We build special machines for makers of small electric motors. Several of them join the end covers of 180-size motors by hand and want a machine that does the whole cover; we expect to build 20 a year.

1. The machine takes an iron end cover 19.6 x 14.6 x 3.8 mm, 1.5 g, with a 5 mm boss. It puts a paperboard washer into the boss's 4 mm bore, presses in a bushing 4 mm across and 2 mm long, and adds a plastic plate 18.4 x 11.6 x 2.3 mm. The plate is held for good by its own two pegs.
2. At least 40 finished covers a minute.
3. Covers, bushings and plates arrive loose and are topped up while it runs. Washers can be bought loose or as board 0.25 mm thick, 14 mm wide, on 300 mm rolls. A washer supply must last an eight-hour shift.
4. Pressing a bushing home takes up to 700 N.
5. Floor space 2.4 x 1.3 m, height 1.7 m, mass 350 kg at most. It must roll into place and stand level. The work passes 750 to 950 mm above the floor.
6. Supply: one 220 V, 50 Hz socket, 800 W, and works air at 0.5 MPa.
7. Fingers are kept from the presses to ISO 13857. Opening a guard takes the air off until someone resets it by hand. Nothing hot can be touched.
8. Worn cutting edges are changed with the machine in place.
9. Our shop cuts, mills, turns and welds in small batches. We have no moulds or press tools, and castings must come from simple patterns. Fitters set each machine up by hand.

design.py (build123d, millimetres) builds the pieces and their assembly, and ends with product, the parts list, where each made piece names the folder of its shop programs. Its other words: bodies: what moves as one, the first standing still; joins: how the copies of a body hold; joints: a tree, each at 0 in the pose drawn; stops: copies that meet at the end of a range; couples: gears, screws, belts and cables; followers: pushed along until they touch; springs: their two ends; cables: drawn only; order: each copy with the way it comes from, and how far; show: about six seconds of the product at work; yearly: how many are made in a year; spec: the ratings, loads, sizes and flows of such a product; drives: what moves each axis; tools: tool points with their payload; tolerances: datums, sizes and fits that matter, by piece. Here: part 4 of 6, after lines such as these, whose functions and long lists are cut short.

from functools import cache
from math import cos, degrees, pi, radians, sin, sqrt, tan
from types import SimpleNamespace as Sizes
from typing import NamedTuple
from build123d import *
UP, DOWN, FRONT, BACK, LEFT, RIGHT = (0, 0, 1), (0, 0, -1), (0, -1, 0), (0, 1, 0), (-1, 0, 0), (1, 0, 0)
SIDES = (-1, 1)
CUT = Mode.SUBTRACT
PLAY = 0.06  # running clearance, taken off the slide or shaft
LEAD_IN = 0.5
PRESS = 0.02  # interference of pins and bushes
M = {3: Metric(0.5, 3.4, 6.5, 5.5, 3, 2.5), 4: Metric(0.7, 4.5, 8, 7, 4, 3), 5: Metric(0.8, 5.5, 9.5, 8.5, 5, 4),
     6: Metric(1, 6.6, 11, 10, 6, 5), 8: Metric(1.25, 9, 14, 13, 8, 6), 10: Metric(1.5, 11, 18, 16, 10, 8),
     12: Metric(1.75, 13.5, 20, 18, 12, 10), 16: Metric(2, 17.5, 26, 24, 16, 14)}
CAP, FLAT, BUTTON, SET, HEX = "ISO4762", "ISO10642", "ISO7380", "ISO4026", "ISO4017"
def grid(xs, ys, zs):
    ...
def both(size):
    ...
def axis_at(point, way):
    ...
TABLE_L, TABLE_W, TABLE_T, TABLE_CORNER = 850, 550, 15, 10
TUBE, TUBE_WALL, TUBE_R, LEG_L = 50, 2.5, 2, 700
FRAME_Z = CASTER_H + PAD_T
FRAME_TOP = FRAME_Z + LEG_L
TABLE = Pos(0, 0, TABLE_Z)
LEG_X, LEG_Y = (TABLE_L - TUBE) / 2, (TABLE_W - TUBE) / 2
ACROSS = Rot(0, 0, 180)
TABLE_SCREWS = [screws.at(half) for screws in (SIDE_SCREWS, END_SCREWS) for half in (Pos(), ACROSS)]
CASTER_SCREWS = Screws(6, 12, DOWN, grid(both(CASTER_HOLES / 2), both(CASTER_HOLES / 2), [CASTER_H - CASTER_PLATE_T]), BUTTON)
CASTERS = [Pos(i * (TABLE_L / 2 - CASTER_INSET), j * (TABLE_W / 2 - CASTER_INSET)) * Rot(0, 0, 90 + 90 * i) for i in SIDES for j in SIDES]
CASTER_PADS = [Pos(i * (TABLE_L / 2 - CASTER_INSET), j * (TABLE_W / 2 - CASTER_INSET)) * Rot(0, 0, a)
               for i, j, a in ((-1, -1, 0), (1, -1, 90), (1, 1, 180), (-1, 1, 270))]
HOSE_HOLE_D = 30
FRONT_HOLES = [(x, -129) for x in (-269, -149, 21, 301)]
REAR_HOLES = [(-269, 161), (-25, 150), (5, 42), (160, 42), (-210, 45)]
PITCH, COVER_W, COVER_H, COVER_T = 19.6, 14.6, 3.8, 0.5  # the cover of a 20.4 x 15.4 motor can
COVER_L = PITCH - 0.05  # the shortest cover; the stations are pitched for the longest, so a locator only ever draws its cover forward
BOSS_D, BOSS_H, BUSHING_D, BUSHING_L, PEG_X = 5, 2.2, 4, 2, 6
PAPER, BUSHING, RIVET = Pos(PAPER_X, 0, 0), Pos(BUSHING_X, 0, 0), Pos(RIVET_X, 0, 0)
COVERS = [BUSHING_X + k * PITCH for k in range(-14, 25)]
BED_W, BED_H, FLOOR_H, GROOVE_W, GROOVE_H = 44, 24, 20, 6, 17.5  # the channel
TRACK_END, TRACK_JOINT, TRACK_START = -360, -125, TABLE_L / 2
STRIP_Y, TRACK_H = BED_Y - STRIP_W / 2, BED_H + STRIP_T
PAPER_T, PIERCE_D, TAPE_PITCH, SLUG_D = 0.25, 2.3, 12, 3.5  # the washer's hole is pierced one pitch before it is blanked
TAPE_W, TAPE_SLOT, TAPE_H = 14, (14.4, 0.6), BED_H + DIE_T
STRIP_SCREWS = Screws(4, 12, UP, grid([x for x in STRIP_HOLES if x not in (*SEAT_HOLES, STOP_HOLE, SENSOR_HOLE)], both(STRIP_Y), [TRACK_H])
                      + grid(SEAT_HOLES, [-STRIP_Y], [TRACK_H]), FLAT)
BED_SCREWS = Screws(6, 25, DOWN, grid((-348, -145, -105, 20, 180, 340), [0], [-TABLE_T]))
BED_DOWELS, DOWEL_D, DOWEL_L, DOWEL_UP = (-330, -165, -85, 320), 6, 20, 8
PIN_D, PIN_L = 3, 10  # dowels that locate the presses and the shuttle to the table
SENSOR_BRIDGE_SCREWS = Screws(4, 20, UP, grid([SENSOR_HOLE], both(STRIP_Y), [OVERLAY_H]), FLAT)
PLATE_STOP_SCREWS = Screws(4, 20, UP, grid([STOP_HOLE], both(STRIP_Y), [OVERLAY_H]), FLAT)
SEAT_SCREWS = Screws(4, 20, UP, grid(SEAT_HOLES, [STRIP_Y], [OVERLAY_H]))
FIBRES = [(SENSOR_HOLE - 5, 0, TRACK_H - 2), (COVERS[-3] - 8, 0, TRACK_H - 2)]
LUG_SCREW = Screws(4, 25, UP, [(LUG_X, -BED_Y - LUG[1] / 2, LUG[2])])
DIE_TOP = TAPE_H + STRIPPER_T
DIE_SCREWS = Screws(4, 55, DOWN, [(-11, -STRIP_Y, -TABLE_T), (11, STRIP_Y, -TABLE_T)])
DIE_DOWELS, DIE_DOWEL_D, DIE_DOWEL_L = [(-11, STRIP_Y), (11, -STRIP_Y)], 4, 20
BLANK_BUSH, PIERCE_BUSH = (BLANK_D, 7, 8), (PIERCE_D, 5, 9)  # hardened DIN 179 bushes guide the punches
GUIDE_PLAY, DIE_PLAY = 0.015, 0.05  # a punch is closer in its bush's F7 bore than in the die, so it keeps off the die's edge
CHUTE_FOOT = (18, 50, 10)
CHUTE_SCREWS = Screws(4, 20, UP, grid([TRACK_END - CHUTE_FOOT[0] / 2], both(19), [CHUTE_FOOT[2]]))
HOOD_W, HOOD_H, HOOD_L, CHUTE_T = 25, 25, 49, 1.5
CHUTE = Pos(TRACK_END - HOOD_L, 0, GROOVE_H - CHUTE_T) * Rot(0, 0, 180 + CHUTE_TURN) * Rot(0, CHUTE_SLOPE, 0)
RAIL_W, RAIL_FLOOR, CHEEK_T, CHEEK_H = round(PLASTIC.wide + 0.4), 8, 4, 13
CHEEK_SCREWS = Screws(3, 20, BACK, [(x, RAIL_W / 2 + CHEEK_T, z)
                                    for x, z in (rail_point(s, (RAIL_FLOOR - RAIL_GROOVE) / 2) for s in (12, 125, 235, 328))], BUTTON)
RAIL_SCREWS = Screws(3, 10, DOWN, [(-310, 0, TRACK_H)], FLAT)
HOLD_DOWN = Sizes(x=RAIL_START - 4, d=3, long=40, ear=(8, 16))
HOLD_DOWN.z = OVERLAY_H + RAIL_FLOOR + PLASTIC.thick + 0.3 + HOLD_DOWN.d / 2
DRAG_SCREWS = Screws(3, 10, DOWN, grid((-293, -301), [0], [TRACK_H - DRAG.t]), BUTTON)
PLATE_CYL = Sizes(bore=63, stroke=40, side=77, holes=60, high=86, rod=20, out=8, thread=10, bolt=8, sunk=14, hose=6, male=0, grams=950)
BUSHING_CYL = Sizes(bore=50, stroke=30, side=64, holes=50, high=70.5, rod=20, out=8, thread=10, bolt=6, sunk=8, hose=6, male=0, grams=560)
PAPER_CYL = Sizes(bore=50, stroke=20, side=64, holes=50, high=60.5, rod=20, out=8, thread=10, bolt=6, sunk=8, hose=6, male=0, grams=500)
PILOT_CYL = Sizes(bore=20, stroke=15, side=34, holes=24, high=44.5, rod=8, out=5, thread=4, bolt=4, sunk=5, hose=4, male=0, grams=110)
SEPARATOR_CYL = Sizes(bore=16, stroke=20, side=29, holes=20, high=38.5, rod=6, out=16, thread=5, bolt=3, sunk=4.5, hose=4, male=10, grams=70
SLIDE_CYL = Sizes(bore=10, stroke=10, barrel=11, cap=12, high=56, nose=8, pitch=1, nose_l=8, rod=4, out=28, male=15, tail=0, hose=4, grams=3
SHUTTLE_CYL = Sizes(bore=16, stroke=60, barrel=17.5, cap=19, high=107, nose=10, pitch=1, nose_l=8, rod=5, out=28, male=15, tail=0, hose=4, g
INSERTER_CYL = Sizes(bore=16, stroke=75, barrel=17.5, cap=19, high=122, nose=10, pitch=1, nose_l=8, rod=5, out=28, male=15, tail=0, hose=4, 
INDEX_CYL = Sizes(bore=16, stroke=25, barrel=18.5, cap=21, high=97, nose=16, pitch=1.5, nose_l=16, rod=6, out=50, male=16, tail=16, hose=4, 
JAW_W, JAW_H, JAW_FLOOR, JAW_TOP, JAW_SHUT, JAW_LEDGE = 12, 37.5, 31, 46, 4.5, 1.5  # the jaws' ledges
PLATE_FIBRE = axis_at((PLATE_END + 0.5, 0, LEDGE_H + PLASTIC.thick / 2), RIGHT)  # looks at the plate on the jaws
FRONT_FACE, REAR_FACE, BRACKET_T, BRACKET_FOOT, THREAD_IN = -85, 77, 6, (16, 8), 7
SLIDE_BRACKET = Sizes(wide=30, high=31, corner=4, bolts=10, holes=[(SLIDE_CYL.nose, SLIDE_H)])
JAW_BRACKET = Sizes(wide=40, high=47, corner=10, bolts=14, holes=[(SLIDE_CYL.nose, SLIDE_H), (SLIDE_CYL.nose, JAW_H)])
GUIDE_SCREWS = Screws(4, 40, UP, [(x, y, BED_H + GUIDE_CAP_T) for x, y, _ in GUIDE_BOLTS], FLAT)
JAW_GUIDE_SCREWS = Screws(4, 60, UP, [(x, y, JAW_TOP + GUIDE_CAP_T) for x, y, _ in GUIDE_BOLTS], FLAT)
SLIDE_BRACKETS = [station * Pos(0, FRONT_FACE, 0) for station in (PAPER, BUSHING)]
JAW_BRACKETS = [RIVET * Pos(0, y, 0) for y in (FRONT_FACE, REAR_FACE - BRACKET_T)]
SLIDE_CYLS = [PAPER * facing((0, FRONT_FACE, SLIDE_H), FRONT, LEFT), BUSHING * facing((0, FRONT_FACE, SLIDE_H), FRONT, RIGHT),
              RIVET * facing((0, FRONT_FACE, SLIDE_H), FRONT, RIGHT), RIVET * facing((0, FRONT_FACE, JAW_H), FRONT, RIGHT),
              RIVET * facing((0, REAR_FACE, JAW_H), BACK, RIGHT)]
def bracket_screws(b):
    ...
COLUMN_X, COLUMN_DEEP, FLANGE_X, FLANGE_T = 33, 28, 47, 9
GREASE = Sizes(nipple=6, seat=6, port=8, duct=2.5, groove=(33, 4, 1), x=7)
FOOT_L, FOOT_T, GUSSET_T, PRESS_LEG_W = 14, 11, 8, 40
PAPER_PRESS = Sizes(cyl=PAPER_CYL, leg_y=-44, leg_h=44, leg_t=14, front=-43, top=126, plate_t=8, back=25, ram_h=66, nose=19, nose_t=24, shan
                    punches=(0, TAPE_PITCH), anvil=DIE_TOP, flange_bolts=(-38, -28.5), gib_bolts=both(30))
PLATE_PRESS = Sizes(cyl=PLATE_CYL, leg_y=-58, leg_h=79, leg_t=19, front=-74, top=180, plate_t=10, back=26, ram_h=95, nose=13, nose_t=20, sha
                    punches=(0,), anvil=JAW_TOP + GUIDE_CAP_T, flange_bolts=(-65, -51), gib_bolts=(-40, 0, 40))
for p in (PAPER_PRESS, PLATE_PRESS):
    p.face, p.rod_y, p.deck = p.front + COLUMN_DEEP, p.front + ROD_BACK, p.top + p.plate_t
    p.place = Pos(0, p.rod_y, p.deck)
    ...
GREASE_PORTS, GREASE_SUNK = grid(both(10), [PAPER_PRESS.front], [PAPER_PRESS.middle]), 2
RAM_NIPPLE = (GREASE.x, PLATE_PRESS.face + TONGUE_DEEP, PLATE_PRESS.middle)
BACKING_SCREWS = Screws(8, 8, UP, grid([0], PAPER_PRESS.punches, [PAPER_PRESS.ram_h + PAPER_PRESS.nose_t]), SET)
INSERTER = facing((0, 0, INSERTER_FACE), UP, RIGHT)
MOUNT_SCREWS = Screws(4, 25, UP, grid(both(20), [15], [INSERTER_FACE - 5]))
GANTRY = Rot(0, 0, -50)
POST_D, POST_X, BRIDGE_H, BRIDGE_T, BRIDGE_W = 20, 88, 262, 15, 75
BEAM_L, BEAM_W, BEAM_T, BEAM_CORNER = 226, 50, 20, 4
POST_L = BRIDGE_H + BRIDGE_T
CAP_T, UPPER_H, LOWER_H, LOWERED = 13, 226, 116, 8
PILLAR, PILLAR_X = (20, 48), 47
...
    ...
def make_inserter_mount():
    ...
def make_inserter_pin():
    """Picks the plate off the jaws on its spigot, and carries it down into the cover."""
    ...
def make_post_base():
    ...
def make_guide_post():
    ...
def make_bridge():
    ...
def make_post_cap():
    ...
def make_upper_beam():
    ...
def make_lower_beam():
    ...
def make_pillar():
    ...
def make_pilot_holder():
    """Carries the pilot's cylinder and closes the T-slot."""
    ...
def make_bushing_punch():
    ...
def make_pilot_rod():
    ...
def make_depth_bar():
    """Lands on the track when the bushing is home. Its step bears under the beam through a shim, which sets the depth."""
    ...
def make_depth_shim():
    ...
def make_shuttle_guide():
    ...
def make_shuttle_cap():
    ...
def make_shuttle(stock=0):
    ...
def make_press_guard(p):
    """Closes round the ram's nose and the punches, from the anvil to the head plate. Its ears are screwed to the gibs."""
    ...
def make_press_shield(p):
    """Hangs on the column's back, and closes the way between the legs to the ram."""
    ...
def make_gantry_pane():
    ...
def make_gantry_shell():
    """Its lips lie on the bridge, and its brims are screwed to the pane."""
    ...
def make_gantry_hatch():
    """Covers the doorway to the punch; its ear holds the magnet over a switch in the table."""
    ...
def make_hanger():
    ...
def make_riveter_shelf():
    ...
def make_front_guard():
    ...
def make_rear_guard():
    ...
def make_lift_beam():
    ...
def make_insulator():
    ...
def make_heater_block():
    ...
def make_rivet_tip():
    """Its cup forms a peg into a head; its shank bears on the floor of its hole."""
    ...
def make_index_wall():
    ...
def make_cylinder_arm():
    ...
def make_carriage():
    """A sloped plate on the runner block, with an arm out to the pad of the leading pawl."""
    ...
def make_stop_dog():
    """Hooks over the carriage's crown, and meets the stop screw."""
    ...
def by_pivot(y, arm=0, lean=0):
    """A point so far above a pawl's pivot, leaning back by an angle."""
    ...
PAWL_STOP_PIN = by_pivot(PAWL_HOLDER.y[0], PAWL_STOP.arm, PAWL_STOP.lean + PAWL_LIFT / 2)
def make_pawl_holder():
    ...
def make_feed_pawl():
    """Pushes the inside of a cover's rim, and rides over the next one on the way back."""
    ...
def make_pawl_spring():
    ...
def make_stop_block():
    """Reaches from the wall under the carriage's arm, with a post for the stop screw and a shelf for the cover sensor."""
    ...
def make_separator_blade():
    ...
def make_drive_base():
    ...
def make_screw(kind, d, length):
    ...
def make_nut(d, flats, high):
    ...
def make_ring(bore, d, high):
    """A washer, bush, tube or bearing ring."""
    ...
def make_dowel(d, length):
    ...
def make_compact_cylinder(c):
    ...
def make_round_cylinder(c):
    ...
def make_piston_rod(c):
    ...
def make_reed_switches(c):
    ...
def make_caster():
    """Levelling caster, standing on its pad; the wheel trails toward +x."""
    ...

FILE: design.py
def make_armature():
    with BuildPart() as armature:
        block(both(ARMATURE[0] / 2), both(ARMATURE[1] / 2), (DISC_H - ARMATURE[2], DISC_H))
        counterbored(ARMATURE_SCREWS)
    return armature.part


def make_guide_bush():
    with BuildPart() as bush:
        rounds(BUSH_D, [(0, 0, 0)], DOWN, BEAM_T)
        rounds(BUSH_FLANGE[0], [(0, 0, 0)], UP, BUSH_FLANGE[1])
        holes(POST_D + PLAY, [(0, 0, -BEAM_T)], UP, 40)
    return bush.part


def make_profile_rail():
    with BuildPart() as rail:
        block((RAIL_X, RAIL_X + GUIDE_RAIL[0]), (WALL_Y - GUIDE_RAIL[1], WALL_Y), (RAIL_H - GUIDE_RAIL[2] / 2, RAIL_H + GUIDE_RAIL[2] / 2))
        for s in SIDES:
            block((RAIL_X, RAIL_X + GUIDE_RAIL[0]), (WALL_Y - 6, WALL_Y - 4), (RAIL_H + s * 5, RAIL_H + s * 6), CUT)
        counterbored(GUIDE_RAIL_SCREWS)
    return rail.part


def make_profile_block():
    x = (BLOCK_X - GUIDE_BLOCK[0] / 2, BLOCK_X + GUIDE_BLOCK[0] / 2)
    with BuildPart() as runner:
        block(x, (CARRIAGE.back, WALL_Y - 3), (RAIL_H - GUIDE_BLOCK[2] / 2, RAIL_H + GUIDE_BLOCK[2] / 2))
        block(x, (WALL_Y - GUIDE_RAIL[1] - 0.05, WALL_Y), (RAIL_H - 6.05, RAIL_H + 6.05), CUT)
        for s in SIDES:
            block(x, (WALL_Y - 5.95, WALL_Y - 4.05), (RAIL_H + s * 5.05, RAIL_H + s * 6.1))
        tap_through(CARRIAGE_SCREWS, 1)
    return runner.part


def make_shoulder_screw():
    (d, long), r = PAWL_THREAD, (PAWL_PIN_D - PLAY) / 2
    with BuildPart() as screw:
        turned([(0, -PAWL_T - long), (d / 2, -PAWL_T - long), (d / 2, -PAWL_T), (r, -PAWL_T), (r, 0), (4.5, 0), (4.5, 4), (0, 4)])
        hexagon(2.5, (2, 4), CUT)
    return screw.part


def make_fibre_head():
    with BuildPart() as head:
        rounds(4, [(0, 0, 0)], UP, 14)
        hexagon(6, (12, 15))
    return head.part


def make_pane_insert():
    bore, d, long = INSERT
    with BuildPart() as insert:
        rounds(d, [(0, 0, 0)], DOWN, long)
        holes(bore, [(0, 0, 0)], DOWN, long)
    return insert.part


def make_guard_magnet():
    """Its stud goes through the guard, whose face is z = 0."""
    with BuildPart() as magnet:
        rounds(GUARD_MAGNET.d, [(0, 0, 0)], UP, GUARD_MAGNET.high)
        rounds(GUARD_MAGNET.stud, [(0, 0, 0)], DOWN, GUARD_MAGNET.stud_l)
    return magnet.part


def make_guard_switch():
    """Drawn in its magnet's axes."""
    with BuildPart() as switch:
        rounds(GUARD_SWITCH.d, [(0, 0, GUARD_REACH)], UP, GUARD_SWITCH.long)
        chamfer(switch.edges().filter_by(GeomType.CIRCLE), LEAD_IN)
    return switch.part


def make_ball_plunger():
    """Its nose is z = 0."""
    k = KEEPER
    with BuildPart() as plunger:
        rounds(k.d, [(0, 0, 0)], UP, k.long)
        holes(k.ball - 0.04, [(0, 0, 0)], UP, k.ball)
        holes(k.ball + PLAY, [(0, 0, k.ball)], DOWN, k.ball - 0.1)
        hexagon(1.5, (k.long - 1.5, k.long), CUT)
    return plunger.part


def make_plunger_ball():
    with BuildPart() as ball, Locations((0, 0, KEEPER.ball / 2 - KEEPER.out)):
        Sphere(KEEPER.ball / 2)
    return ball.part


def make_grease_nipple():
    r = (GREASE.nipple + PRESS) / 2
    with BuildPart() as nipple:
        turned([(0, -GREASE.seat), (r - LEAD_IN, -GREASE.seat), (r, LEAD_IN - GREASE.seat), (r, 0), (2, 0), (1, -1), (0, -1)])
    return nipple.part


def make_punch_bush(bore, d, high):
    return make_ring(bore + GUIDE_PLAY, d + PRESS, high)


def make_limiter():
    """Its flange lies on z = 0."""
    k = LIMITER
    with BuildPart() as sleeve:
        rounds(k.d - PLAY / 2, [(0, 0, 0)], DOWN, k.long)
        chamfer(sleeve.edges().filter_by(GeomType.CIRCLE).sort_by(Axis.Z)[0], 0.2)
        rounds(k.flange, [(0, 0, 0)], UP, k.flange_t)
        holes(k.bore, [(0, 0, k.flange_t)], DOWN, k.long + k.flange_t)
    return sleeve.part


def make_heater_terminals():
    j = JUNCTION
    with BuildPart() as box:
        block(j.x, j.y, j.z)
        counterbored(JUNCTION_SCREWS)
        for x, d in j.grips:
            holes(d, [(x, j.middle, j.z[0])], UP, 6)
    return box.part


def make_bushing_feeder():
    """Its outlet drops the bushings flat into the magazine tube."""
    b, r = SMALL_BOWL, SMALL_BOWL.d / 2
    with BuildPart() as feeder:
        with Locations(b.at):
            Cylinder(b.base / 2, b.base_h, align=(Align.CENTER, Align.CENTER, Align.MIN))
        with Locations((*b.at, b.base_h)):
            Cone(b.base / 2 - 5, r, 12, align=(Align.CENTER, Align.CENTER, Align.MIN))
        rounds(b.d, [(*b.at, b.base_h + 12)], UP, b.top - b.base_h - 12)
        for step in range(3):
            holes(b.d - 4 - 10 * step, [(*b.at, b.top)], DOWN, 5 + 11 * step)
        block(both(b.outlet / 2), (SHUTTLE_TRAVEL - b.outlet / 2, b.at[1]), (b.outlet_h, b.top))
        block(both(MAGAZINE.bore / 2), (SHUTTLE_TRAVEL, b.at[1]), (b.top - 5, b.top), CUT)
        holes(MAGAZINE.bore, [(0, SHUTTLE_TRAVEL, b.top)], DOWN, b.top - b.outlet_h)
        tap_through(SMALL_BOWL_SCREWS, 2)
    return feeder.part


def make_stepper():
    """NEMA 17; its face is z = 0 and its shaft points to +z."""
    m = NEMA17
    with BuildPart() as motor:
        prism("z", cornered(both(m.side / 2), both(m.side / 2), 4), (-m.long, 0))
        for s in SIDES:
            for t in SIDES:
                prism("z", [(s * 14, t * 21), (s * 21, t * 14), (s * 21, t * 21)], (9 - m.long, -9), CUT)
        rounds(m.pilot, [(0, 0, 0)], UP, 2)
        holes(m.shaft + 0.1, [(0, 0, 2)], DOWN, 12)
        holes(3, grid(both(m.holes / 2), both(m.holes / 2), [0]), DOWN, 5)
        ties = grid(both(m.holes / 2), both(m.holes / 2), [-m.long])
        holes(6, ties, UP, 2.5)
        rounds(5, [(x, y, z + 0.5) for x, y, z in ties], UP, 2)
    return motor.part


def make_stepper_shaft():
    m = NEMA17
    with BuildPart() as shaft:
        rounds(m.shaft, [(0, 0, -10)], UP, m.shaft_l + 10)
        block((m.shaft / 2 - m.flat, m.shaft), both(m.shaft), (8, m.shaft_l), CUT)
    return shaft.part


def make_pinch_roller():
    with BuildPart() as roller:
        rounds(PINCH_D, [(0, 0, -TAPE_W / 2)], UP, TAPE_W)
        rounds(9, [(0, 0, MOTOR_CHEEK[1] + 0.2)], UP, BEARING_CHEEK[0] - MOTOR_CHEEK[1] - 0.4)
        holes(PINCH_PIN_D + PLAY, [(0, 0, -20)], UP, 40)
    return roller.part


def make_thermocouple():
    with BuildPart() as probe:
        rounds(4, [(0, 0, 0)], DOWN, 8)
        hexagon(7, (0, 5))
    return probe.part


def make_thermal_cut_out():
    with BuildPart() as switch:
        rounds(4, [(0, 0, 0)], DOWN, 3.5)
        rounds(11, [(0, 0, 0)], UP, 9)
    return switch.part


def make_fan():
    with BuildPart() as fan:
        with BuildSketch():
            RectangleRounded(FAN, FAN, 5)
            Circle(FAN_OPENING / 2, mode=CUT)
        extrude(amount=FAN_T)
        rounds(34, [(0, 0, 2)], UP, FAN_T - 2)
        with Locations((0, 0, FAN_T - 1)):
            Box(FAN - 2, 4, 2)
            Box(4, FAN - 2, 2)
        with Locations((0, 0, 11)), PolarLocations(28, 7):
            Box(28, 20, 1.2, rotation=(40, 0, 0))
        holes(M[FAN_SCREWS.d].clear, grid(both(FAN_HOLES / 2), both(FAN_HOLES / 2), [0]), UP, FAN_T)
    return fan.part


def make_fan_grille():
    with BuildPart() as grille:
        with BuildSketch():
            for r, wire in ((50, 5), (37, 2), (27, 2), (17, 2), (7, 7)):
                Circle(r)
                if r > wire:
                    Circle(r - wire, mode=CUT)
            Rectangle(96, 2.5)
            Rectangle(2.5, 96)
            with PolarLocations(FAN_HOLES / sqrt(2) - 3.5, 4, 45):
                SlotOverall(17, 10)
            with GridLocations(FAN_HOLES, FAN_HOLES, 2, 2):
                Circle(M[FAN_SCREWS.d].clear / 2, mode=CUT)
        extrude(amount=GRILLE_T)
    return grille.part


def make_beacon():
    with BuildPart() as beacon:
        turned([(0, -20), (BUTTON_D / 2, -20), (BUTTON_D / 2, 0), (29, 0), (29, 3), (22, 25), (0, 25)])
        fillet(beacon.edges().filter_by(GeomType.CIRCLE).sort_by(Axis.Z)[-1], 7)
    return beacon.part


def make_push_button(head):
    """A 22 mm unit; z = 0 is the door's face."""
    with BuildPart() as button:
        turned([(0, -45), (BUTTON_D / 2, -45), (BUTTON_D / 2, 0), (14.5, 0), (14.5, 8), (10, 8), (10, 10 if head < 30 else 18),
                (head / 2, 10 if head < 30 else 18),
                (head / 2, 13 if head < 30 else 25), (head / 2 - 4, 14 if head < 30 else 30), (0, 14 if head < 30 else 30)])
    return button.part


def make_touch_panel():
    with BuildPart() as panel:
        block(both(SCREEN[0] / 2), (0, 6), both(SCREEN[1] / 2))
        block(both(48), (5, 6), both(28), CUT)
        block(both(SCREEN_CUT[0] / 2), (-26, 0), both(SCREEN_CUT[1] / 2))
        x = SCREEN_CUT[0] / 2
        prism("z", [(-x - BARB, -DOOR_SKIN), (x + BARB, -DOOR_SKIN), (x, -DOOR_SKIN - 4), (-x, -DOOR_SKIN - 4)], both(15))
    return panel.part


def make_din_rail():
    half = [(13.5, 0), (13.5, 6.5), (17.5, 6.5), (17.5, 7.5), (12.5, 7.5), (12.5, 1)]
    with BuildPart() as rail:
        prism("x", [(y, z) for z, y in half] + [(y, -z) for z, y in reversed(half)], both(DIN_L / 2))
        clear(DIN_SCREWS.at(Pos(-DIN_X, -BOARD_Y, -DIN_ROWS[0])))
    return rail.part


def make_rail_unit(name):
    """A unit that clips to the top-hat rail, with a row of terminals above and below."""
    _, _, wide, high, deep = UNITS[name]
    x = both(wide / 2)
    with BuildPart() as unit:
        block(x, (4, 0.6 * deep), both(high / 2))
        block(x, (0.6 * deep, deep), both(0.3 * high))
        block(x, (4, 7.5), both(17.5 - BARB), CUT)
        block(x, (6.5, 7.5), both(17.5), CUT)
        count = int(wide // 7.5)
        holes(4, grid([7.5 * (k - (count - 1) / 2) for k in range(count)], [0.6 * deep], both(0.4 * high)), FRONT, 3)
    return unit.part


def valve_x(k):
    return (k - (VALVES - 1) / 2) * VALVE_PITCH


def make_valve_manifold():
    with BuildPart() as manifold:
        block(both(MANIFOLD_L / 2), (0, 26), both(29))
        for k in range(VALVES):
            block((valve_x(k) - 9, valve_x(k) + 9), (26, 56), (-28, 28))
            block((valve_x(k) - 8.5, valve_x(k) + 8.5), (28, 52), (-52, -28))
        rounds(16, [(valve_x(INSERTER_VALVE), 56, 0)], BACK, 30)  # the inserter's regulator
        clear(MANIFOLD_SCREWS.at(MANIFOLD.inverse()))
    return manifold.part


def make_air_unit():
    """Lockable shut-off, filter-regulator with gauge, pressure switch and dump valve in a row."""
    with BuildPart() as unit:
        block(both(40), (0, 3), (-15, 40))
        block(both(55), (3, 50), both(20))
        rounds(34, [(0, 28, -20)], DOWN, 42)
        rounds(28, [(0, 28, 20)], UP, 26)
        rounds(36, [(0, 50, 0)], BACK, 16)
        block((27, 53), (14, 42), (-48, -20))
        rounds(22, [(-40, 50, 0)], BACK, 14)
        rounds(12, [(-55, 28, 0)], LEFT, 24)  # coupling plug for the works' air line
        holes(7.2, [(-79, 28, 0)], RIGHT, 24)
        clear(AIR_SCREWS.at(AIR_UNIT.inverse()))
    return unit.part


def make_main_switch():
    """In a box of its own, with a gland at its side and one below."""
    wide, deep, high = SWITCH_BOX
    with BuildPart() as switch:
        prism("y", cornered(both(wide / 2), both(high / 2), 2), (0, deep))
        rounds(54, [(0, deep, 0)], BACK, 10)
        block(both(6), (deep, deep + 30), both(24))
        rounds(18, [(wide / 2, deep / 2, 0)], RIGHT, 15)
        rounds(18, [(0, deep / 2, -high / 2)], DOWN, 5)
        counterbored(SWITCH_SCREWS, deep)
    return switch.part


def make_lead_entry():
    (long, wide), lip = LEAD_ENTRY.slot, LEAD_ENTRY.lip
    with BuildPart() as entry:
        for grow, high in ((lip, 3), (GROMMET_GRIP / 2, -5)):
            with BuildSketch(Pos(LEAD_ENTRY.at)):
                RectangleRounded(long + 2 * grow, wide + 2 * grow, 4 + grow)
            extrude(amount=high)
        holes(LEAD_D, [(x, y, z + 3) for x, y, z in LEAD_PORTS], DOWN, 8)
    return entry.part


def make_grommet(hole):
    """A sleeve that lines a hole, with its lip under z = 0."""
    with BuildPart() as grommet:
        rounds(hole + GROMMET_GRIP, [(0, 0, 0)], UP, TABLE_T - 3)
        rounds(hole + 2 * GROMMET_LIP, [(0, 0, 0)], DOWN, GROMMET_T)
        holes(hole - 2 * GROMMET_T, [(0, 0, -GROMMET_T)], UP, TABLE_T)
    return grommet.part


def make_edge_trim():
    """Lines the way through the panel."""
    with BuildPart() as trim:
        for grow, y, long, mode in ((GROMMET_LIP, PANEL_T, GROMMET_T, Mode.ADD), (GROMMET_GRIP / 2, -GROMMET_T, GROMMET_T + PANEL_T, Mode.ADD),
                                    (-GROMMET_T, -GROMMET_T, 2 * GROMMET_T + PANEL_T, CUT)):
            with BuildSketch(Plane.XZ.offset(-PANEL_Y - y)), Locations((sum(WAY_X) / 2, sum(WAY_Z) / 2)):
                RectangleRounded(WAY_X[1] - WAY_X[0] + 2 * grow, WAY_Z[1] - WAY_Z[0] + 2 * grow, WAY_R + grow)
            extrude(amount=long, dir=BACK, mode=mode)
    return trim.part


def make_cable_gland():
    with BuildPart() as gland:
        rounds(16, [(0, 0, 0)], DOWN, 8)
        hexagon(19, (0, 3.5))
        turned([(0, 3.5), (7.6, 3.5), (7.6, 5.5), (10.6, 5.5), (10.6, 19), (7.6, 25), (0, 25)])
        holes(8, [(0, 0, -8)], UP, 33)
    return gland.part


def make_mains_plug():
    with BuildPart() as plug:
        prism("z", [(-6, 0), (6, 0), (17, 18), (17, 40), (-17, 40), (-17, 18)], (0, 22))
        for x, z in ((-7, 7), (7, 7), (0, 15)):
            block((x - 0.8, x + 0.8), (40, 58), (z - 3, z + 3))
    return plug.part


def make_cover():
    """The iron cover that the machine works on."""
    with BuildPart() as cover:
        for inset, mode in ((0, Mode.ADD), (COVER_T, CUT)):
            with BuildSketch(Plane.XY.offset(inset)):
                Circle(COVER_L / 2 - inset)
                Rectangle(PITCH, COVER_W - 2 * inset, mode=Mode.INTERSECT)
            extrude(amount=COVER_H - inset, mode=mode)
        rounds(BOSS_D, [(0, 0, 0)], DOWN, BOSS_H)
        holes(BUSHING_D, [(0, 0, COVER_T)], DOWN, BOSS_H, 0.3)
        holes(2.4, [(0, 0, 0)], DOWN, BOSS_H)
        holes(1.3, grid(both(PEG_X), [0], [0]), UP, COVER_T)
    return cover.part


# ================================================================ where things stand
AT_PAPER, AT_BUSHING, AT_RIVET, AT_BOX, AT_REEL = (TABLE * place for place in (PAPER, BUSHING, RIVET, BOX, REEL))
AT_GANTRY = AT_BUSHING * GANTRY
UPENDED = Rot(0, -90, 0)
AT_ROLLER = AT_PAPER * Plane(origin=(0, ROLLER_Y, ROLLER_H), x_dir=UP, z_dir=RIGHT).location
AT_MOTOR = AT_ROLLER * Pos(0, 0, MOTOR_CHEEK[0])
AT_PINCH = AT_ROLLER * Pos(PINCH_H - ROLLER_H, 0, 0)
AT_FAN = AT_BOX * Plane(origin=(0, BOX_Y[0], BOX_H / 2), x_dir=RIGHT, z_dir=BACK).location
DOOR_FACE = BOX_Y[1] + DOOR_T
AT_BUTTONS = [AT_BOX * axis_at((x, DOOR_FACE, BUTTON_H), BACK) for x in BUTTON_X]
FEEDERS = {"Near": NEAR, "Far": FAR}
AT_CONE = Pos(0, 0, BOWL_SEAT - CONE_T) * TOP_FLANGE
AT_PAWLS = [TABLE * place for place in PAWLS.values()]
SPRING_ENDS = [bank * end for bank in BANKS for end in (Pos(), OVER)]
# leaves as (feeder, bank, place), a layer at a time, and their spacers as (feeder, spring end, place)
LEAVES = [(name, k, f.drive * bank * f.stack[layer]) for layer in range(NEAR.leaves) for name, f in FEEDERS.items() if layer < f.leaves
          for k, bank in enumerate(BANKS)]
LEAF_SPACERS = [(name, k, f.drive * end * spacer) for name, f in FEEDERS.items() for k, end in enumerate(SPRING_ENDS) for spacer in f.spacers]
EARTH_SCREWS = (EARTH_SCREW, HEATER_EARTH.at(AT_RIVET), TABLE_EARTH)
HOLES, USED_HOLES = dict(zip("BCDE", FRONT_HOLES)) | dict(zip("AFGHI", REAR_HOLES)), "ACDFGHI"
CORNERS = [(-1, -1), (1, -1), (1, 1), (-1, 1)]
PRESSES = {"Paper": (PAPER_PRESS, AT_PAPER), "Plate": (PLATE_PRESS, AT_RIVET)}

GLANDS = [Pos(GLAND), *[f.drive * Pos(LEAD_HOLE) * Pos(0, 0, -BUFFER_H - STAND_TOP_T) * TOP_FLANGE for f in FEEDERS.values()],
          *[Pos(point) for point in ROOF_GLANDS.values()]]
GLAND_NUTS = [Pos(GLAND) * Pos(0, 0, -PANEL_T - 8), *[Pos(point) * Pos(0, 0, -BOX_T - 8) for point in ROOF_GLANDS.values()]]
STATION_PINS = [TABLE * place for place in TABLE_PINS] + [place * Pos(point) for p, place in PRESSES.values() for point in p.column_pins]
# fibre heads: place, and how far up its thread the lock nut lies
FIBRE_HEADS = [*[(TABLE * Pos(point), 8) for point in FIBRES], (AT_BUSHING * BUSHING_FIBRE, 8), (TABLE * PLATE_FIBRE, 5.5)]
NIPPLES = [AT_PAPER * axis_at(port, FRONT) * Pos(0, 0, -GREASE_SUNK) for port in GREASE_PORTS] + [AT_RIVET * axis_at(RAM_NIPPLE, BACK)]
LIMITERS = [AT_RIVET * axis_at((x, y, LIMITER.z), screws.way) for screws in (HEATER_SCREWS, INSULATOR_SCREWS) for x, y, _ in screws.points]
# interlocks: the magnet's place, and how far from it the switch's lock nuts lie
INTERLOCKS = [*[(place * p.guard.magnet, [COLUMN_X + GUSSET_T - PRESS_GUARD_X - CLEAR_T]) for p, place in PRESSES.values()],
              (AT_GANTRY * HATCH.magnet, [HATCH.ear_z - GUARD_SWITCH.nut[1], HATCH.ear_z + TABLE_T])]

# cylinders: sizes, place, the body that the barrel rides on, the body that the rod moves
CYLINDERS = {"Separator": (SEPARATOR_CYL, TABLE * SEPARATOR, "frame", "separator"), "Index": (INDEX_CYL, TABLE * INDEX, "frame", "index"),
             "Paper": (PAPER_CYL, AT_PAPER * PAPER_PRESS.place, "frame", "paper ram"), "Shuttle": (SHUTTLE_CYL, TABLE * SHUTTLE, "frame", "shuttle"),
             "Bushing": (BUSHING_CYL, AT_GANTRY * Pos(0, 0, POST_L), "frame", "bushing slide"),
             "Pilot": (PILOT_CYL, AT_GANTRY * Pos(0, 0, PILOT_FACE), "bushing slide", "pilot"),
             "Plate": (PLATE_CYL, AT_RIVET * PLATE_PRESS.place, "frame", "plate ram"),
             "Inserter": (INSERTER_CYL, AT_RIVET * INSERTER, "frame", "inserter"),
             "Riveter": (PLATE_CYL, AT_RIVET * RIVETER, "frame", "riveter")}
SLIDES = ["paper locator", "bushing locator", "rivet locator", "front jaw", "rear jaw"]
CYLINDERS |= {f"Slide-{k + 1}": (SLIDE_CYL, TABLE * place, "frame", body) for k, (place, body) in enumerate(zip(SLIDE_CYLS, SLIDES))}


def place_of(cylinder):
    return CYLINDERS[cylinder][1]


def rod_end(cylinder, back=0):
    """The end of a piston rod, or a place so far back on it."""
    c, place, *_ = CYLINDERS[cylinder]
    return place * Pos(0, 0, back - c.out - LOWERED * (cylinder == "Bushing"))


def parts_of(cylinder):
    kind, _, number = cylinder.partition("-")
    return [f"{kind} {part}-{number or 1}" for part in ("cylinder", "piston rod", "reed switches")[:2 if kind == "Separator" else 3]]


def gib_places(press):
    p, place = PRESSES[press]
    return [place * Pos(0, 0, p.middle) * Rot(0, angle, 0) for angle in (180, 0)]


def entry_rods(kind):
    return [TABLE * Pos(0, y, 0) for y in both(ENTRY_RODS[kind][0])]


def stand_legs(f):
    """Their vents face +y."""
    reach = (f.side - STAND_TUBE) / 2
    return [Pos(f.stand[0] + i * reach, f.stand[1] + j * reach, STAND_Z) * Rot(0, 0, -90) * UPENDED for i, j in CORNERS]


def stand_rails(f):
    return [Pos(*f.stand, z) * Rot(0, 0, 90 * k) * Pos(0, -(f.side - STAND_TUBE) / 2, 0)
            for z in (STAND_Z + STAND_TUBE / 2, STAND_Z + f.leg - STAND_TUBE / 2) for k in range(4)]


def stand_casters(f):
    """The places of a stand's casters and of their pads, in the order of its legs."""
    reach = f.side / 2 + CASTER_OUT
    return [Pos(f.stand[0] + i * reach, f.stand[1] + j * reach, 0) * Rot(0, 0, 90 * k) for k, (i, j) in enumerate(CORNERS)]


STAND_CASTERS = stand_casters(NEAR) + stand_casters(FAR)


def leaves_of(feeder, bank):
    return [f"Leaf spring-{n}" for n, (name, k, _) in enumerate(LEAVES, 1) if (name, k) == (feeder, bank)]


def spacers_of(feeder, *ends):
    return [f"Leaf spacer-{n}" for n, (name, k, _) in enumerate(LEAF_SPACERS, 1) if name == feeder and k in ends]


def unit_place(name):
    row, x, *_ = UNITS[name]
    return Pos(x, BOARD_Y, DIN_ROWS[row])


# every screw, by the job it does
FIXINGS = {
    "casters": [CASTER_SCREWS.at(*CASTER_PADS)], "table": [screws.at(TABLE) for screws in TABLE_SCREWS], "panel": [PANEL_SCREWS],
           "mounting plate": [BOARD_SCREWS], "rails": [DIN_SCREWS],
    "manifold": [MANIFOLD_SCREWS], "air unit": [AIR_SCREWS], "earth": [EARTH_SCREW], "cabinet door": [CABINET_SCREWS],
    "valve plate": [VALVE_PLATE_SCREWS], "main switch": [SWITCH_SCREWS.at(MAIN_SWITCH)], "drag spring": [DRAG_SCREWS.at(TABLE)],
    "backing": [BACKING_SCREWS.at(AT_PAPER)], "bushing feeder": [SMALL_BOWL_SCREWS.at(AT_BUSHING)],
    "riveter stops": [RIVETER_STOPS.at(AT_RIVET)], "heater terminals": [JUNCTION_SCREWS.at(AT_RIVET)],
    "beds": [BED_SCREWS.at(TABLE)], "strips": [STRIP_SCREWS.at(TABLE)], "sensor bridge": [SENSOR_BRIDGE_SCREWS.at(TABLE)],
           "plate stop": [PLATE_STOP_SCREWS.at(TABLE)],
    "rail seat": [SEAT_SCREWS.at(TABLE)], "cheeks": [CHEEK_SCREWS.at(TABLE)], "rail": [RAIL_SCREWS.at(TABLE)], "lug": [LUG_SCREW.at(TABLE)],
           "entry": [ENTRY_SCREWS.at(TABLE), STAY_SCREWS.at(TABLE)],
    "die": [DIE_SCREWS.at(AT_PAPER)], "chute": [CHUTE_SCREWS.at(TABLE)],
    "guides": [GUIDE_SCREWS.at(AT_PAPER, AT_BUSHING), JAW_GUIDE_SCREWS.at(AT_RIVET, AT_RIVET * ACROSS)],
    "brackets": [bracket_screws(SLIDE_BRACKET).at(*SLIDE_BRACKETS).at(TABLE), bracket_screws(JAW_BRACKET).at(*JAW_BRACKETS).at(TABLE),
                 bracket_screws(SHUTTLE_BRACKET).at(TABLE * SHUTTLE_STAND)],
    "shuttle": [SHUTTLE_SCREWS.at(AT_BUSHING)], "inserter mount": [MOUNT_SCREWS.at(AT_RIVET)],
    "post bases": [BASE_SCREWS.at(*[AT_BUSHING * base for base in POST_BASES])],
           "post clamps": [CLAMP_SCREWS.at(AT_BUSHING * base) for base in POST_BASES],
    "post caps": [POST_CAP_SCREWS.at(*POST_CAPS).at(AT_GANTRY)], "posts": [POST_SCREW.at(*POST_CAPS).at(AT_GANTRY)],
           "bushing cylinder": [BUSHING_BOLTS.at(AT_GANTRY)],
    "upper beam": [UPPER_SCREWS.at(AT_GANTRY)], "lower beam": [LOWER_SCREWS.at(AT_GANTRY)], "holder": [HOLDER_SCREWS.at(AT_GANTRY)],
           "pilot cylinder": [PILOT_BOLTS.at(AT_GANTRY)],
    "bushing punch": [SLEEVE_SCREW.at(AT_GANTRY)], "depth bar": [DEPTH_SCREW.at(AT_GANTRY)],
    "hangers": [HANGER_TOP_SCREWS.at(AT_RIVET)], "shelf": [HANGER_LOW_SCREWS.at(AT_RIVET)], "riveter cylinder": [RIVETER_BOLTS.at(AT_RIVET)],
    "guard": [GUARD_SCREWS.at(AT_RIVET * end) for end in (Pos(), ACROSS)], "table earth": [TABLE_EARTH],
    "insulator": [INSULATOR_SCREWS.at(AT_RIVET)], "heater": [HEATER_SCREWS.at(AT_RIVET)], "cartridge": [CARTRIDGE_SCREW.at(AT_RIVET)],
           "heater earth": [HEATER_EARTH.at(AT_RIVET)],
    "wall": [WALL_SCREWS.at(TABLE)], "arm": [ARM_SCREWS.at(TABLE)],
           "profile rail": [GUIDE_RAIL_SCREWS._replace(points=points).at(TABLE)
                            for points in (GUIDE_RAIL_SCREWS.points[:1], GUIDE_RAIL_SCREWS.points[1:])], "carriage": [CARRIAGE_SCREWS.at(TABLE)],
    "pawl holders": [PAWL_HOLDER_SCREWS.at(*AT_PAWLS)], "pawl springs": [SPRING_SCREW.at(place) for place in AT_PAWLS],
    "stop dog": [STOP_DOG_SCREWS.at(TABLE)], "stop block": [STOP_BLOCK_SCREWS.at(TABLE)], "stop": [STOP_SCREW.at(TABLE)],
           "separator": [SEPARATOR_BOLTS.at(TABLE)],
    "tape guides": [TAPE_SCREWS.at(*TAPE_GUIDES).at(TABLE)], "motor": [MOTOR_SCREWS.at(AT_PAPER)], "roller cheeks": [CHEEK_FOOT_SCREWS.at(AT_PAPER)],
    "roller base": [ROLLER_BASE_SCREWS.at(AT_PAPER)], "roller": [ROLLER_SCREW.at(AT_PAPER)], "reel arm": [REEL_ARM_SCREWS.at(AT_PAPER)],
           "upright": [UPRIGHT_SCREWS.at(AT_PAPER)],
    "axle": [AXLE_SCREW.at(AT_PAPER)], "reel": [screws.at(AT_REEL) for screws in DISC_SCREWS.values()],
    "mast": [MAST_SCREWS.at(TABLE * MAST)], "box": [BOX_SCREWS.at(AT_BOX)], "fan": [FAN_SCREWS.at(AT_BOX)], "door": [DOOR_SCREWS.at(AT_BOX)],
    "pane": [PANE_SCREWS.at(AT_GANTRY)], "shell": [SHELL_SCREWS.at(AT_GANTRY)], "hatch": [HATCH_SCREWS.at(AT_GANTRY)],
    "riser": [RISER_SCREWS.at(NEAR.drive)]}
for name, (p, place) in PRESSES.items():
    FIXINGS |= {f"{name} legs": [p.foot_screws.at(place)], f"{name} column": [p.flange_screws.at(place)], f"{name} gibs": [p.gib_screws.at(place)],
                f"{name} gussets": [screws.at(place) for screws in p.gusset_screws.values()],
                f"{name} head": [p.deck_screws.at(place), p.edge_screws.at(place)],
                f"{name} guard": [p.guard.screws.at(place)], f"{name} shield": [p.shield.screws.at(place)],
                f"{name} cylinder": [p.cylinder_screws.at(place)], f"{name} punch": [p.set_screw.at(place)], f"{name} stop": [p.stop_bolt.at(place)]}
for name, f in FEEDERS.items():
    FIXINGS |= {f"{name} casters": [CASTER_SCREWS.at(*stand_casters(f))],
                f"{name} buffers": [BUFFER_SCREWS.at(f.drive)], f"{name} armature": [ARMATURE_SCREWS.at(f.drive)],
                f"{name} cover": [screws.at(f.drive) for screws in SKIRT_SCREWS],
                f"{name} tooling": [f.cover_screws.at(f.bowl), f.wiper_screws.at(f.bowl * f.selector)]}
    for end, ends in (("lower", SPRING_ENDS[::2]), ("upper", SPRING_ENDS[1::2])):
        FIXINGS |= {f"{name} {end} blocks": [BLOCK_SCREWS.at(*[f.drive * e for e in ends])],
                    f"{name} {end} leaves": [LEAF_SCREWS.at(f.drive * e * f.stack[-1]) for e in ends]}

SCREW_NAMES = {CAP: "Cap screw", FLAT: "Countersunk screw", BUTTON: "Button screw", SET: "Set screw", HEX: "Hex bolt"}
SEATS, SCREW_SIZES, SCREWS_OF = {}, {}, {}
for job, sets in FIXINGS.items():
    for screws in sets:
        piece = f"{screws.name or SCREW_NAMES[screws.kind]} M{screws.d}x{screws.length:g}"
        seats = SEATS.setdefault(piece, [])
        SCREW_SIZES[piece] = (screws.kind, screws.d, screws.length)
        SCREWS_OF.setdefault(job, []).append(([f"{piece}-{len(seats) + k + 1}" for k in range(len(screws.points))], screws.way))
        seats += [axis_at(point, screws.way) for point in screws.points]


def screwed_in(piece):
    return [seat * make_screw(*SCREW_SIZES[piece]) for seat in SEATS[piece]]


def copies(places, part):
    return [place * part for place in places]


if __name__ == "__main__":
    compact_63, compact_63_rod, compact_63_switches = make_compact_cylinder(PLATE_CYL), make_piston_rod(PLATE_CYL), make_reed_switches(PLATE_CYL)
    drive_base, push_button, leg_reach = make_drive_base(), make_push_button(24), [(i * LEG_X, j * LEG_Y) for i, j in CORNERS]
    slide_cylinders = [place_of(f"Slide-{k + 1}") for k in range(len(SLIDES))]
    locked = [(place, THREAD_IN - SLIDE_CYL.out) for place in slide_cylinders] + FIBRE_HEADS
    drives = [f.drive for f in FEEDERS.values()]
    stops = [TABLE * axis_at((WALL_X[0], *STOP_SCREW.points[0][1:]), LEFT), *[place * axis_at(p.stop_seat, DOWN) for p, place in PRESSES.values()]]
    riveter_stops = [AT_RIVET * Pos(x, y, LIFT_H + LIFT[2]) for x, y, _ in RIVETER_STOPS.points]
    pane_seats = [AT_GANTRY * axis_at((x, BEAM_W / 2, z), BACK) for x, _, z in PANE_SCREWS.points]
    assembly = Compound(children=[
        *copies([Pos(x, y, FRAME_Z) * UPENDED for x, y in leg_reach], make_frame_leg()),  # Frame leg
        *copies([Pos(0, s * LEG_Y, FRAME_TOP - TUBE / 2) for s in SIDES], make_top_side_rail()),  # Top side rail
        *copies([Pos(s * LEG_X, 0, FRAME_TOP - TUBE / 2) * Rot(0, 0, 90) for s in SIDES], make_top_end_rail()),  # Top end rail
        *copies([Pos(0, s * LEG_Y, FRAME_Z + TUBE / 2) for s in SIDES], make_low_side_rail()),  # Low side rail
        *copies([Pos(s * LEG_X, 0, FRAME_Z + TUBE / 2) * Rot(0, 0, 90) for s in SIDES], make_low_end_rail()),  # Low end rail
        *copies(CASTER_PADS + STAND_CASTERS, make_caster_pad()),  # Caster pad

        *copies(CASTERS + STAND_CASTERS, make_caster()),  # Caster
        TABLE * make_top_plate(),  # Top plate-1
        Pos() * make_panel(),  # Panel-1
        *copies([Pos(x, 0, 0) for x in BAR_PLACES], make_panel_bar()),  # Panel bar
        Pos() * make_mounting_plate(),  # Mounting plate-1
        *copies([Pos(DIN_X, BOARD_Y, z) for z in DIN_ROWS], make_din_rail()),  # Top-hat rail
        unit_place("Sensor terminals") * make_rail_unit("Sensor terminals"),  # Sensor terminals-1
        unit_place("PLC") * make_rail_unit("PLC"),  # PLC-1
        unit_place("Fibre amplifier") * make_rail_unit("Fibre amplifier"),  # Fibre amplifier-1
        unit_place("Safety relay") * make_rail_unit("Safety relay"),  # Safety relay-1
        unit_place("Stepper driver") * make_rail_unit("Stepper driver"),  # Stepper driver-1
        unit_place("Temperature controller") * make_rail_unit("Temperature controller"),  # Temperature controller-1
        unit_place("Solid-state relay") * make_rail_unit("Solid-state relay"),  # Solid-state relay-1
        unit_place("Power supply") * make_rail_unit("Power supply"),  # Power supply-1
        unit_place("Near feeder controller") * make_rail_unit("Near feeder controller"),  # Near feeder controller-1
        unit_place("Far feeder controller") * make_rail_unit("Far feeder controller"),  # Far feeder controller-1
        unit_place("Bushing feeder controller") * make_rail_unit("Bushing feeder controller"),  # Bushing feeder controller-1
        unit_place("Contactor") * make_rail_unit("Contactor"),  # Contactor-1
        unit_place("Breaker") * make_rail_unit("Breaker"),  # Breaker-1
        unit_place("Mains terminals") * make_rail_unit("Mains terminals"),  # Mains terminals-1
        MANIFOLD * make_valve_manifold(),  # Valve manifold-1
        AIR_UNIT * make_air_unit(),  # Air unit-1
        *copies([axis_at(screw.points[0], inward(screw.way)) for screw in EARTH_SCREWS], make_ring(5.3, 10, 1)),  # Earth lug
        *copies([Pos(*HOLES[k], FRAME_TOP) for k in USED_HOLES], make_grommet(HOSE_HOLE_D)),  # Table grommet
        *copies([MAST * Pos(0, 0, FRAME_TOP), AT_BOX * Pos(0, 0, BOX_T) * TOP_FLANGE], make_grommet(MAST_D - 2 * MAST_WALL)),  # Mast grommet
        Pos() * make_edge_trim(),  # Edge trim-1
        AT_CABINET * make_cabinet(),  # Cabinet-1
        *copies([Pos(CABINET.x, 0, z) for z in SILLS], make_cabinet_bar()),  # Cabinet bar
        Pos() * make_cabinet_door(),  # Cabinet door-1
        Pos() * make_lead_entry(),  # Entry grommet-1
        Pos() * make_valve_plate(),  # Valve plate-1
        MAIN_SWITCH * make_main_switch(),  # Main switch-1
        *copies(GLANDS, make_cable_gland()),  # Cable gland
        Pos(PLUG_AT) * make_mains_plug(),  # Mains plug-1

        TABLE * make_exit_bed(),  # Exit bed-1
        TABLE * make_main_bed(),  # Main bed-1
        *copies([TABLE * Pos(x, 0, DOWEL_UP - DOWEL_L) for x in BED_DOWELS], make_dowel(DOWEL_D, DOWEL_L)),  # Bed dowel
        *copies([place * Pos(0, 0, -PIN_L / 2) for place in STATION_PINS], make_dowel(PIN_D, PIN_L)),  # Station dowel
        *copies([TABLE * Pos(0, y, 0) for y in both(STRIP_Y)], make_strip("Exit strip")),  # Exit strip
        *copies([TABLE * Pos(0, y, 0) for y in both(STRIP_Y)], make_strip("Bushing strip")),  # Bushing strip
        *copies([TABLE * Pos(0, y, 0) for y in both(STRIP_Y)], make_strip("Short strip")),  # Short strip
        *copies([TABLE * Pos(0, y, 0) for y in both(STRIP_Y)], make_strip("Sensor strip")),  # Sensor strip
        *copies([TABLE * Pos(0, y, 0) for y in both(STRIP_Y)], make_strip("Entry strip")),  # Entry strip
        *copies(entry_rods("floor"), make_entry_rod("floor")),  # Entry rail floor rod
        *copies(entry_rods("side"), make_entry_rod("side")),  # Entry rail side rod
        *copies(entry_rods("top"), make_entry_rod("top")),  # Entry rail top rod
        *copies([TABLE * on_entry(s + RIB_T / 2) * Pos(-RIB_T / 2, 0, 0) for s in RIBS], make_entry_rib()),  # Entry rail rib
        TABLE * on_entry(0) * make_entry_foot(),  # Entry rail foot-1
        TABLE * STAY * make_entry_stay(),  # Entry rail stay-1
        TABLE * make_sensor_bridge(),  # Sensor bridge-1
        *copies([place for place, _ in FIBRE_HEADS], make_fibre_head()),  # Fibre head
        TABLE * make_track_lug(),  # Track lug-1
        TABLE * make_plate_stop(),  # Plate stop-1
        TABLE * make_rail_seat(),  # Rail seat-1
        TABLE * make_rail_floor(),  # Rail floor-1
        *copies([TABLE * Pos(0, y, 0) for y in (0, -(RAIL_W + GROOVE_W) / 2)], make_rail_runner()),  # Rail runner
        TABLE * make_front_cheek(),  # Front cheek-1
        TABLE * make_rear_cheek(),  # Rear cheek-1
        TABLE * axis_at((HOLD_DOWN.x, -HOLD_DOWN.long / 2, HOLD_DOWN.z), BACK) * make_dowel(HOLD_DOWN.d, HOLD_DOWN.long),  # Hold-down pin-1
        TABLE * make_drag_spring(),  # Drag spring-1
        TABLE * make_chute_foot(),  # Chute foot-1
        TABLE * Pos(TRACK_END, 0, CHUTE_FOOT[2] + HOOD_H / 2) * make_chute_hood(),  # Chute hood-1
        TABLE * make_chute_liner(),  # Chute liner-1
        TABLE * CHUTE * make_chute_slide(),  # Chute slide-1
        *copies([TABLE * Pos(x, 0, FLOOR_H) for x in COVERS], make_cover()),  # Iron cover

        *copies([AT_PAPER, AT_BUSHING, AT_RIVET, AT_RIVET * ACROSS], make_slide_guide()),  # Slide guide
        *copies([AT_RIVET, AT_RIVET * ACROSS], make_jaw_guide()),  # Jaw guide
        *copies([AT_PAPER, AT_BUSHING, *[AT_RIVET * turn * Pos(0, 0, JAW_TOP - BED_H) for turn in (Pos(), ACROSS)]], make_guide_cap()),  # Guide cap
        *copies([AT_PAPER, AT_BUSHING, AT_RIVET], make_locator()),  # Locator
        AT_RIVET * make_front_jaw(),  # Front jaw-1
        AT_RIVET * ACROSS * make_rear_jaw(),  # Rear jaw-1
        *copies([TABLE * place for place in SLIDE_BRACKETS], make_slide_bracket()),  # Slide bracket
        *copies([TABLE * place for place in JAW_BRACKETS], make_jaw_bracket()),  # Jaw bracket
        *copies(slide_cylinders, make_round_cylinder(SLIDE_CYL)),  # Slide cylinder
        *copies(slide_cylinders, make_piston_rod(SLIDE_CYL)),  # Slide piston rod
        *copies(slide_cylinders, make_reed_switches(SLIDE_CYL)),  # Slide reed switches
        *copies([place * Pos(0, 0, z) for place, z in locked], make_nut(4, 7, 2)),  # Thin nut M4

        TABLE * make_index_wall(),  # Index wall-1
        TABLE * make_cylinder_arm(),  # Cylinder arm-1
        TABLE * make_profile_rail(),  # Profile rail-1
        TABLE * make_profile_block(),  # Runner block-1
        TABLE * make_carriage(),  # Carriage-1
        TABLE * make_stop_dog(),  # Stop dog-1
        *copies(AT_PAWLS, make_pawl_holder()),  # Pawl holder
        *copies(AT_PAWLS, make_feed_pawl()),  # Feed pawl
        *copies([place * axis_at(by_pivot(-PAWL_T / 2), FRONT) for place in AT_PAWLS], make_shoulder_screw()),  # Pawl pivot
        *copies([place * axis_at(PAWL_STOP_PIN, BACK) * Pos(0, 0, -PAWL_T + 1) for place in AT_PAWLS], make_dowel(PAWL_STOP.pin, PAWL_STOP.long)),  # Pawl stop pin
        *copies([place * axis_at((SPRING.ends[0], 0, SPRING.h), RIGHT) for place in AT_PAWLS], make_pawl_spring()),  # Pawl spring
        TABLE * make_stop_block(),  # Stop block-1
        TABLE * make_separator_blade(),  # Separator blade-1
        *copies([rod_end("Index", PAWL_HOLDER.x[1] - INDEX_FACE + INDEX_CYL.out), *riveter_stops], make_nut(6, 10, 3)),  # Thin nut M6
        *copies(GLAND_NUTS, make_nut(16, 24, 8)),  # Thin nut M16
        *copies([rod_end("Shuttle", THREAD_IN), rod_end("Inserter", 8), rod_end("Separator", 7), *stops], make_nut(5, 8, 2.5)),  # Thin nut M5

        AT_PAPER * make_press_leg(PAPER_PRESS, -1),  # Paper left leg-1
        AT_PAPER * make_press_leg(PAPER_PRESS, 1),  # Paper right leg-1
        AT_PAPER * make_column(PAPER_PRESS),  # Paper column-1
        AT_PAPER * make_gusset(PAPER_PRESS, -1),  # Paper left gusset-1
        AT_PAPER * make_gusset(PAPER_PRESS, 1),  # Paper right gusset-1
        AT_PAPER * make_head_plate(PAPER_PRESS),  # Paper head plate-1
        *copies(gib_places("Paper"), make_gib(PAPER_PRESS)),  # Paper gib
        AT_PAPER * make_ram(PAPER_PRESS),  # Paper ram-1
        AT_RIVET * make_press_leg(PLATE_PRESS, -1),  # Plate left leg-1
        AT_RIVET * make_press_leg(PLATE_PRESS, 1),  # Plate right leg-1
        AT_RIVET * make_column(PLATE_PRESS),  # Plate column-1
        AT_RIVET * make_gusset(PLATE_PRESS, -1),  # Plate left gusset-1
        AT_RIVET * make_gusset(PLATE_PRESS, 1),  # Plate right gusset-1
        AT_RIVET * make_head_plate(PLATE_PRESS),  # Plate head plate-1
        *copies(gib_places("Plate"), make_gib(PLATE_PRESS)),  # Plate gib
        AT_RIVET * make_ram(PLATE_PRESS),  # Plate ram-1
        *copies(NIPPLES, make_grease_nipple()),  # Grease nipple
        *copies([rod_end(cylinder) for cylinder in ("Paper", "Plate", "Riveter")], make_knob()),  # Knob
        AT_PAPER * make_paper_punch(),  # Paper punch-1
        AT_PAPER * Pos(0, TAPE_PITCH, 0) * make_pierce_punch(),  # Pierce punch-1
        AT_PAPER * make_paper_die(),  # Paper die-1
        AT_PAPER * make_stripper(),  # Stripper-1
        AT_PAPER * Pos(0, 0, TAPE_H + TAPE_SLOT[1]) * make_punch_bush(*BLANK_BUSH),  # Paper punch bush-1
        AT_PAPER * Pos(0, TAPE_PITCH, TAPE_H + TAPE_SLOT[1]) * make_punch_bush(*PIERCE_BUSH),  # Pierce punch bush-1
        *copies([AT_PAPER * Pos(x, y, DIE_TOP - DIE_DOWEL_L) for x, y in DIE_DOWELS], make_dowel(DIE_DOWEL_D, DIE_DOWEL_L)),  # Die dowel
        AT_RIVET * make_plate_punch(),  # Plate punch-1
        AT_RIVET * make_inserter_mount(),  # Inserter mount-1
        AT_RIVET * make_inserter_pin(),  # Inserter pin-1

        *copies([AT_BUSHING * base for base in POST_BASES], make_post_base()),  # Post base
        *copies([AT_GANTRY * cap for cap in POST_CAPS], make_guide_post()),  # Guide post
        *copies([AT_GANTRY * cap for cap in POST_CAPS], make_post_cap()),  # Post cap
        AT_GANTRY * make_bridge(),  # Bridge-1
        rod_end("Bushing") * make_long_knob(),  # Long knob-1
        AT_GANTRY * make_upper_beam(),  # Upper beam-1
        AT_GANTRY * make_lower_beam(),  # Lower beam-1
        *copies([AT_GANTRY * Pos(s * PILLAR_X, 0, 0) for s in SIDES], make_pillar()),  # Pillar
        *copies([AT_GANTRY * cap * Pos(0, 0, h + BEAM_T) for h in (UPPER_H, LOWER_H) for cap in POST_CAPS], make_guide_bush()),  # Guide bush
        *copies([AT_GANTRY * cap * Pos(0, 0, LOWER_H + BEAM_T + BUSH_FLANGE[1]) for cap in POST_CAPS], make_ring(POST_D + PLAY, 30, 6)),  # Wiper
        AT_GANTRY * make_pilot_holder(),  # Pilot holder-1
        AT_GANTRY * make_bushing_punch(),  # Bushing punch-1
        AT_GANTRY * make_pilot_rod(),  # Pilot rod-1
        AT_GANTRY * Pos(0, 0, SLEEVE_TIP) * make_dowel(PILOT.needle, PILOT.needle_l),  # Pilot needle-1
        AT_GANTRY * make_depth_bar(),  # Depth bar-1
        AT_GANTRY * make_depth_shim(),  # Depth shim-1
        *copies([AT_BUSHING * place for place in KEEPERS], make_ball_plunger()),  # Ball plunger
        *copies([AT_BUSHING * place for place in KEEPERS], make_plunger_ball()),  # Plunger ball
        AT_BUSHING * make_shuttle_guide(),  # Shuttle guide-1
        AT_BUSHING * make_shuttle_cap(),  # Shuttle cap-1
        AT_BUSHING * make_shuttle(),  # Shuttle-1
        TABLE * SHUTTLE_STAND * make_shuttle_bracket(),  # Shuttle bracket-1
        AT_BUSHING * Pos(0, SHUTTLE_TRAVEL, MAGAZINE.seat) * make_ring(MAGAZINE.bore, MAGAZINE.d, MAGAZINE.long),  # Magazine tube-1
        AT_BUSHING * make_bushing_feeder(),  # Bushing feeder-1

        AT_PAPER * make_press_guard(PAPER_PRESS),  # Paper press guard-1
        AT_PAPER * make_press_shield(PAPER_PRESS),  # Paper press shield-1
        AT_RIVET * make_press_guard(PLATE_PRESS),  # Plate press guard-1
        AT_RIVET * make_press_shield(PLATE_PRESS),  # Plate press shield-1
        AT_GANTRY * make_gantry_pane(),  # Gantry guard pane-1
        AT_GANTRY * make_gantry_shell(),  # Gantry guard shell-1
        AT_GANTRY * make_gantry_hatch(),  # Gantry guard hatch-1
        *copies([AT_GANTRY * place for place in INSERTS], make_pane_insert()),  # Pane insert
        *copies(pane_seats, make_ring(*PANE.spacer, PANE.y[0] - BEAM_W / 2)),  # Pane spacer
        *copies([place for place, _ in INTERLOCKS], make_guard_magnet()),  # Guard magnet
        *copies([place for place, _ in INTERLOCKS], make_guard_switch()),  # Guard switch
        *copies([place * Pos(0, 0, -CLEAR_T) * TOP_FLANGE for place, _ in INTERLOCKS], make_nut(GUARD_MAGNET.stud, *GUARD_MAGNET.nut)),  # Lock nut M4
        *copies([place * Pos(0, 0, z) for place, nuts in INTERLOCKS for z in nuts], make_nut(GUARD_SWITCH.d, *GUARD_SWITCH.nut)),  # Thin nut M12

        *copies([AT_RIVET * Pos(s * HANGER_X, 0, 0) for s in SIDES], make_hanger()),  # Hanger
        AT_RIVET * make_riveter_shelf(),  # Riveter shelf-1
        AT_RIVET * make_front_guard(),  # Front guard-1
        AT_RIVET * make_rear_guard(),  # Rear guard-1
        AT_RIVET * make_lift_beam(),  # Lift beam-1
        *copies([AT_RIVET * Pos(s * HANGER_X, 0, LIFT_H) for s in SIDES], make_ring(HANGER_D + PLAY, LIFT_BUSH_D, LIFT[2])),  # Lift bush
        AT_RIVET * make_insulator(),  # Insulator-1
        *copies(LIMITERS, make_limiter()),  # Flanged sleeve
        AT_RIVET * make_heater_terminals(),  # Heater terminals-1
        AT_RIVET * make_heater_block(),  # Heater block-1
        *copies([AT_RIVET * Pos(s * PEG_X, 0, STEM_TOP - TIP_IN) for s in SIDES], make_rivet_tip()),  # Rivet tip
        AT_RIVET * axis_at((HEATER[0] / 2, 0, CARTRIDGE_H), LEFT) * make_dowel(CARTRIDGE_D - 0.04, 40),  # Cartridge heater-1
        AT_RIVET * axis_at((0, STEM[1] / 2, PROBE_H), BACK) * make_thermocouple(),  # Thermocouple-1
        AT_RIVET * axis_at((0, -STEM[1] / 2, PROBE_H), FRONT) * make_thermal_cut_out(),  # Thermal cut-out-1

        place_of("Separator") * make_compact_cylinder(SEPARATOR_CYL),  # Separator cylinder-1
        place_of("Separator") * make_piston_rod(SEPARATOR_CYL),  # Separator piston rod-1
        place_of("Index") * make_round_cylinder(INDEX_CYL),  # Index cylinder-1
        place_of("Index") * make_piston_rod(INDEX_CYL),  # Index piston rod-1
        place_of("Index") * make_reed_switches(INDEX_CYL),  # Index reed switches-1
        place_of("Paper") * make_compact_cylinder(PAPER_CYL),  # Paper cylinder-1
        place_of("Paper") * make_piston_rod(PAPER_CYL),  # Paper piston rod-1
        place_of("Paper") * make_reed_switches(PAPER_CYL),  # Paper reed switches-1
        place_of("Shuttle") * make_round_cylinder(SHUTTLE_CYL),  # Shuttle cylinder-1
        place_of("Shuttle") * make_piston_rod(SHUTTLE_CYL),  # Shuttle piston rod-1
        place_of("Shuttle") * make_reed_switches(SHUTTLE_CYL),  # Shuttle reed switches-1
        place_of("Bushing") * make_compact_cylinder(BUSHING_CYL),  # Bushing cylinder-1
        place_of("Bushing") * Pos(0, 0, -LOWERED) * make_piston_rod(BUSHING_CYL),  # Bushing piston rod-1
        place_of("Bushing") * make_reed_switches(BUSHING_CYL),  # Bushing reed switches-1
        place_of("Pilot") * make_compact_cylinder(PILOT_CYL),  # Pilot cylinder-1
        place_of("Pilot") * make_piston_rod(PILOT_CYL),  # Pilot piston rod-1
        place_of("Pilot") * make_reed_switches(PILOT_CYL),  # Pilot reed switches-1
        place_of("Plate") * compact_63,  # Plate cylinder-1
        place_of("Plate") * compact_63_rod,  # Plate piston rod-1
        place_of("Plate") * compact_63_switches,  # Plate reed switches-1
        place_of("Inserter") * make_round_cylinder(INSERTER_CYL),  # Inserter cylinder-1
        place_of("Inserter") * make_piston_rod(INSERTER_CYL),  # Inserter piston rod-1
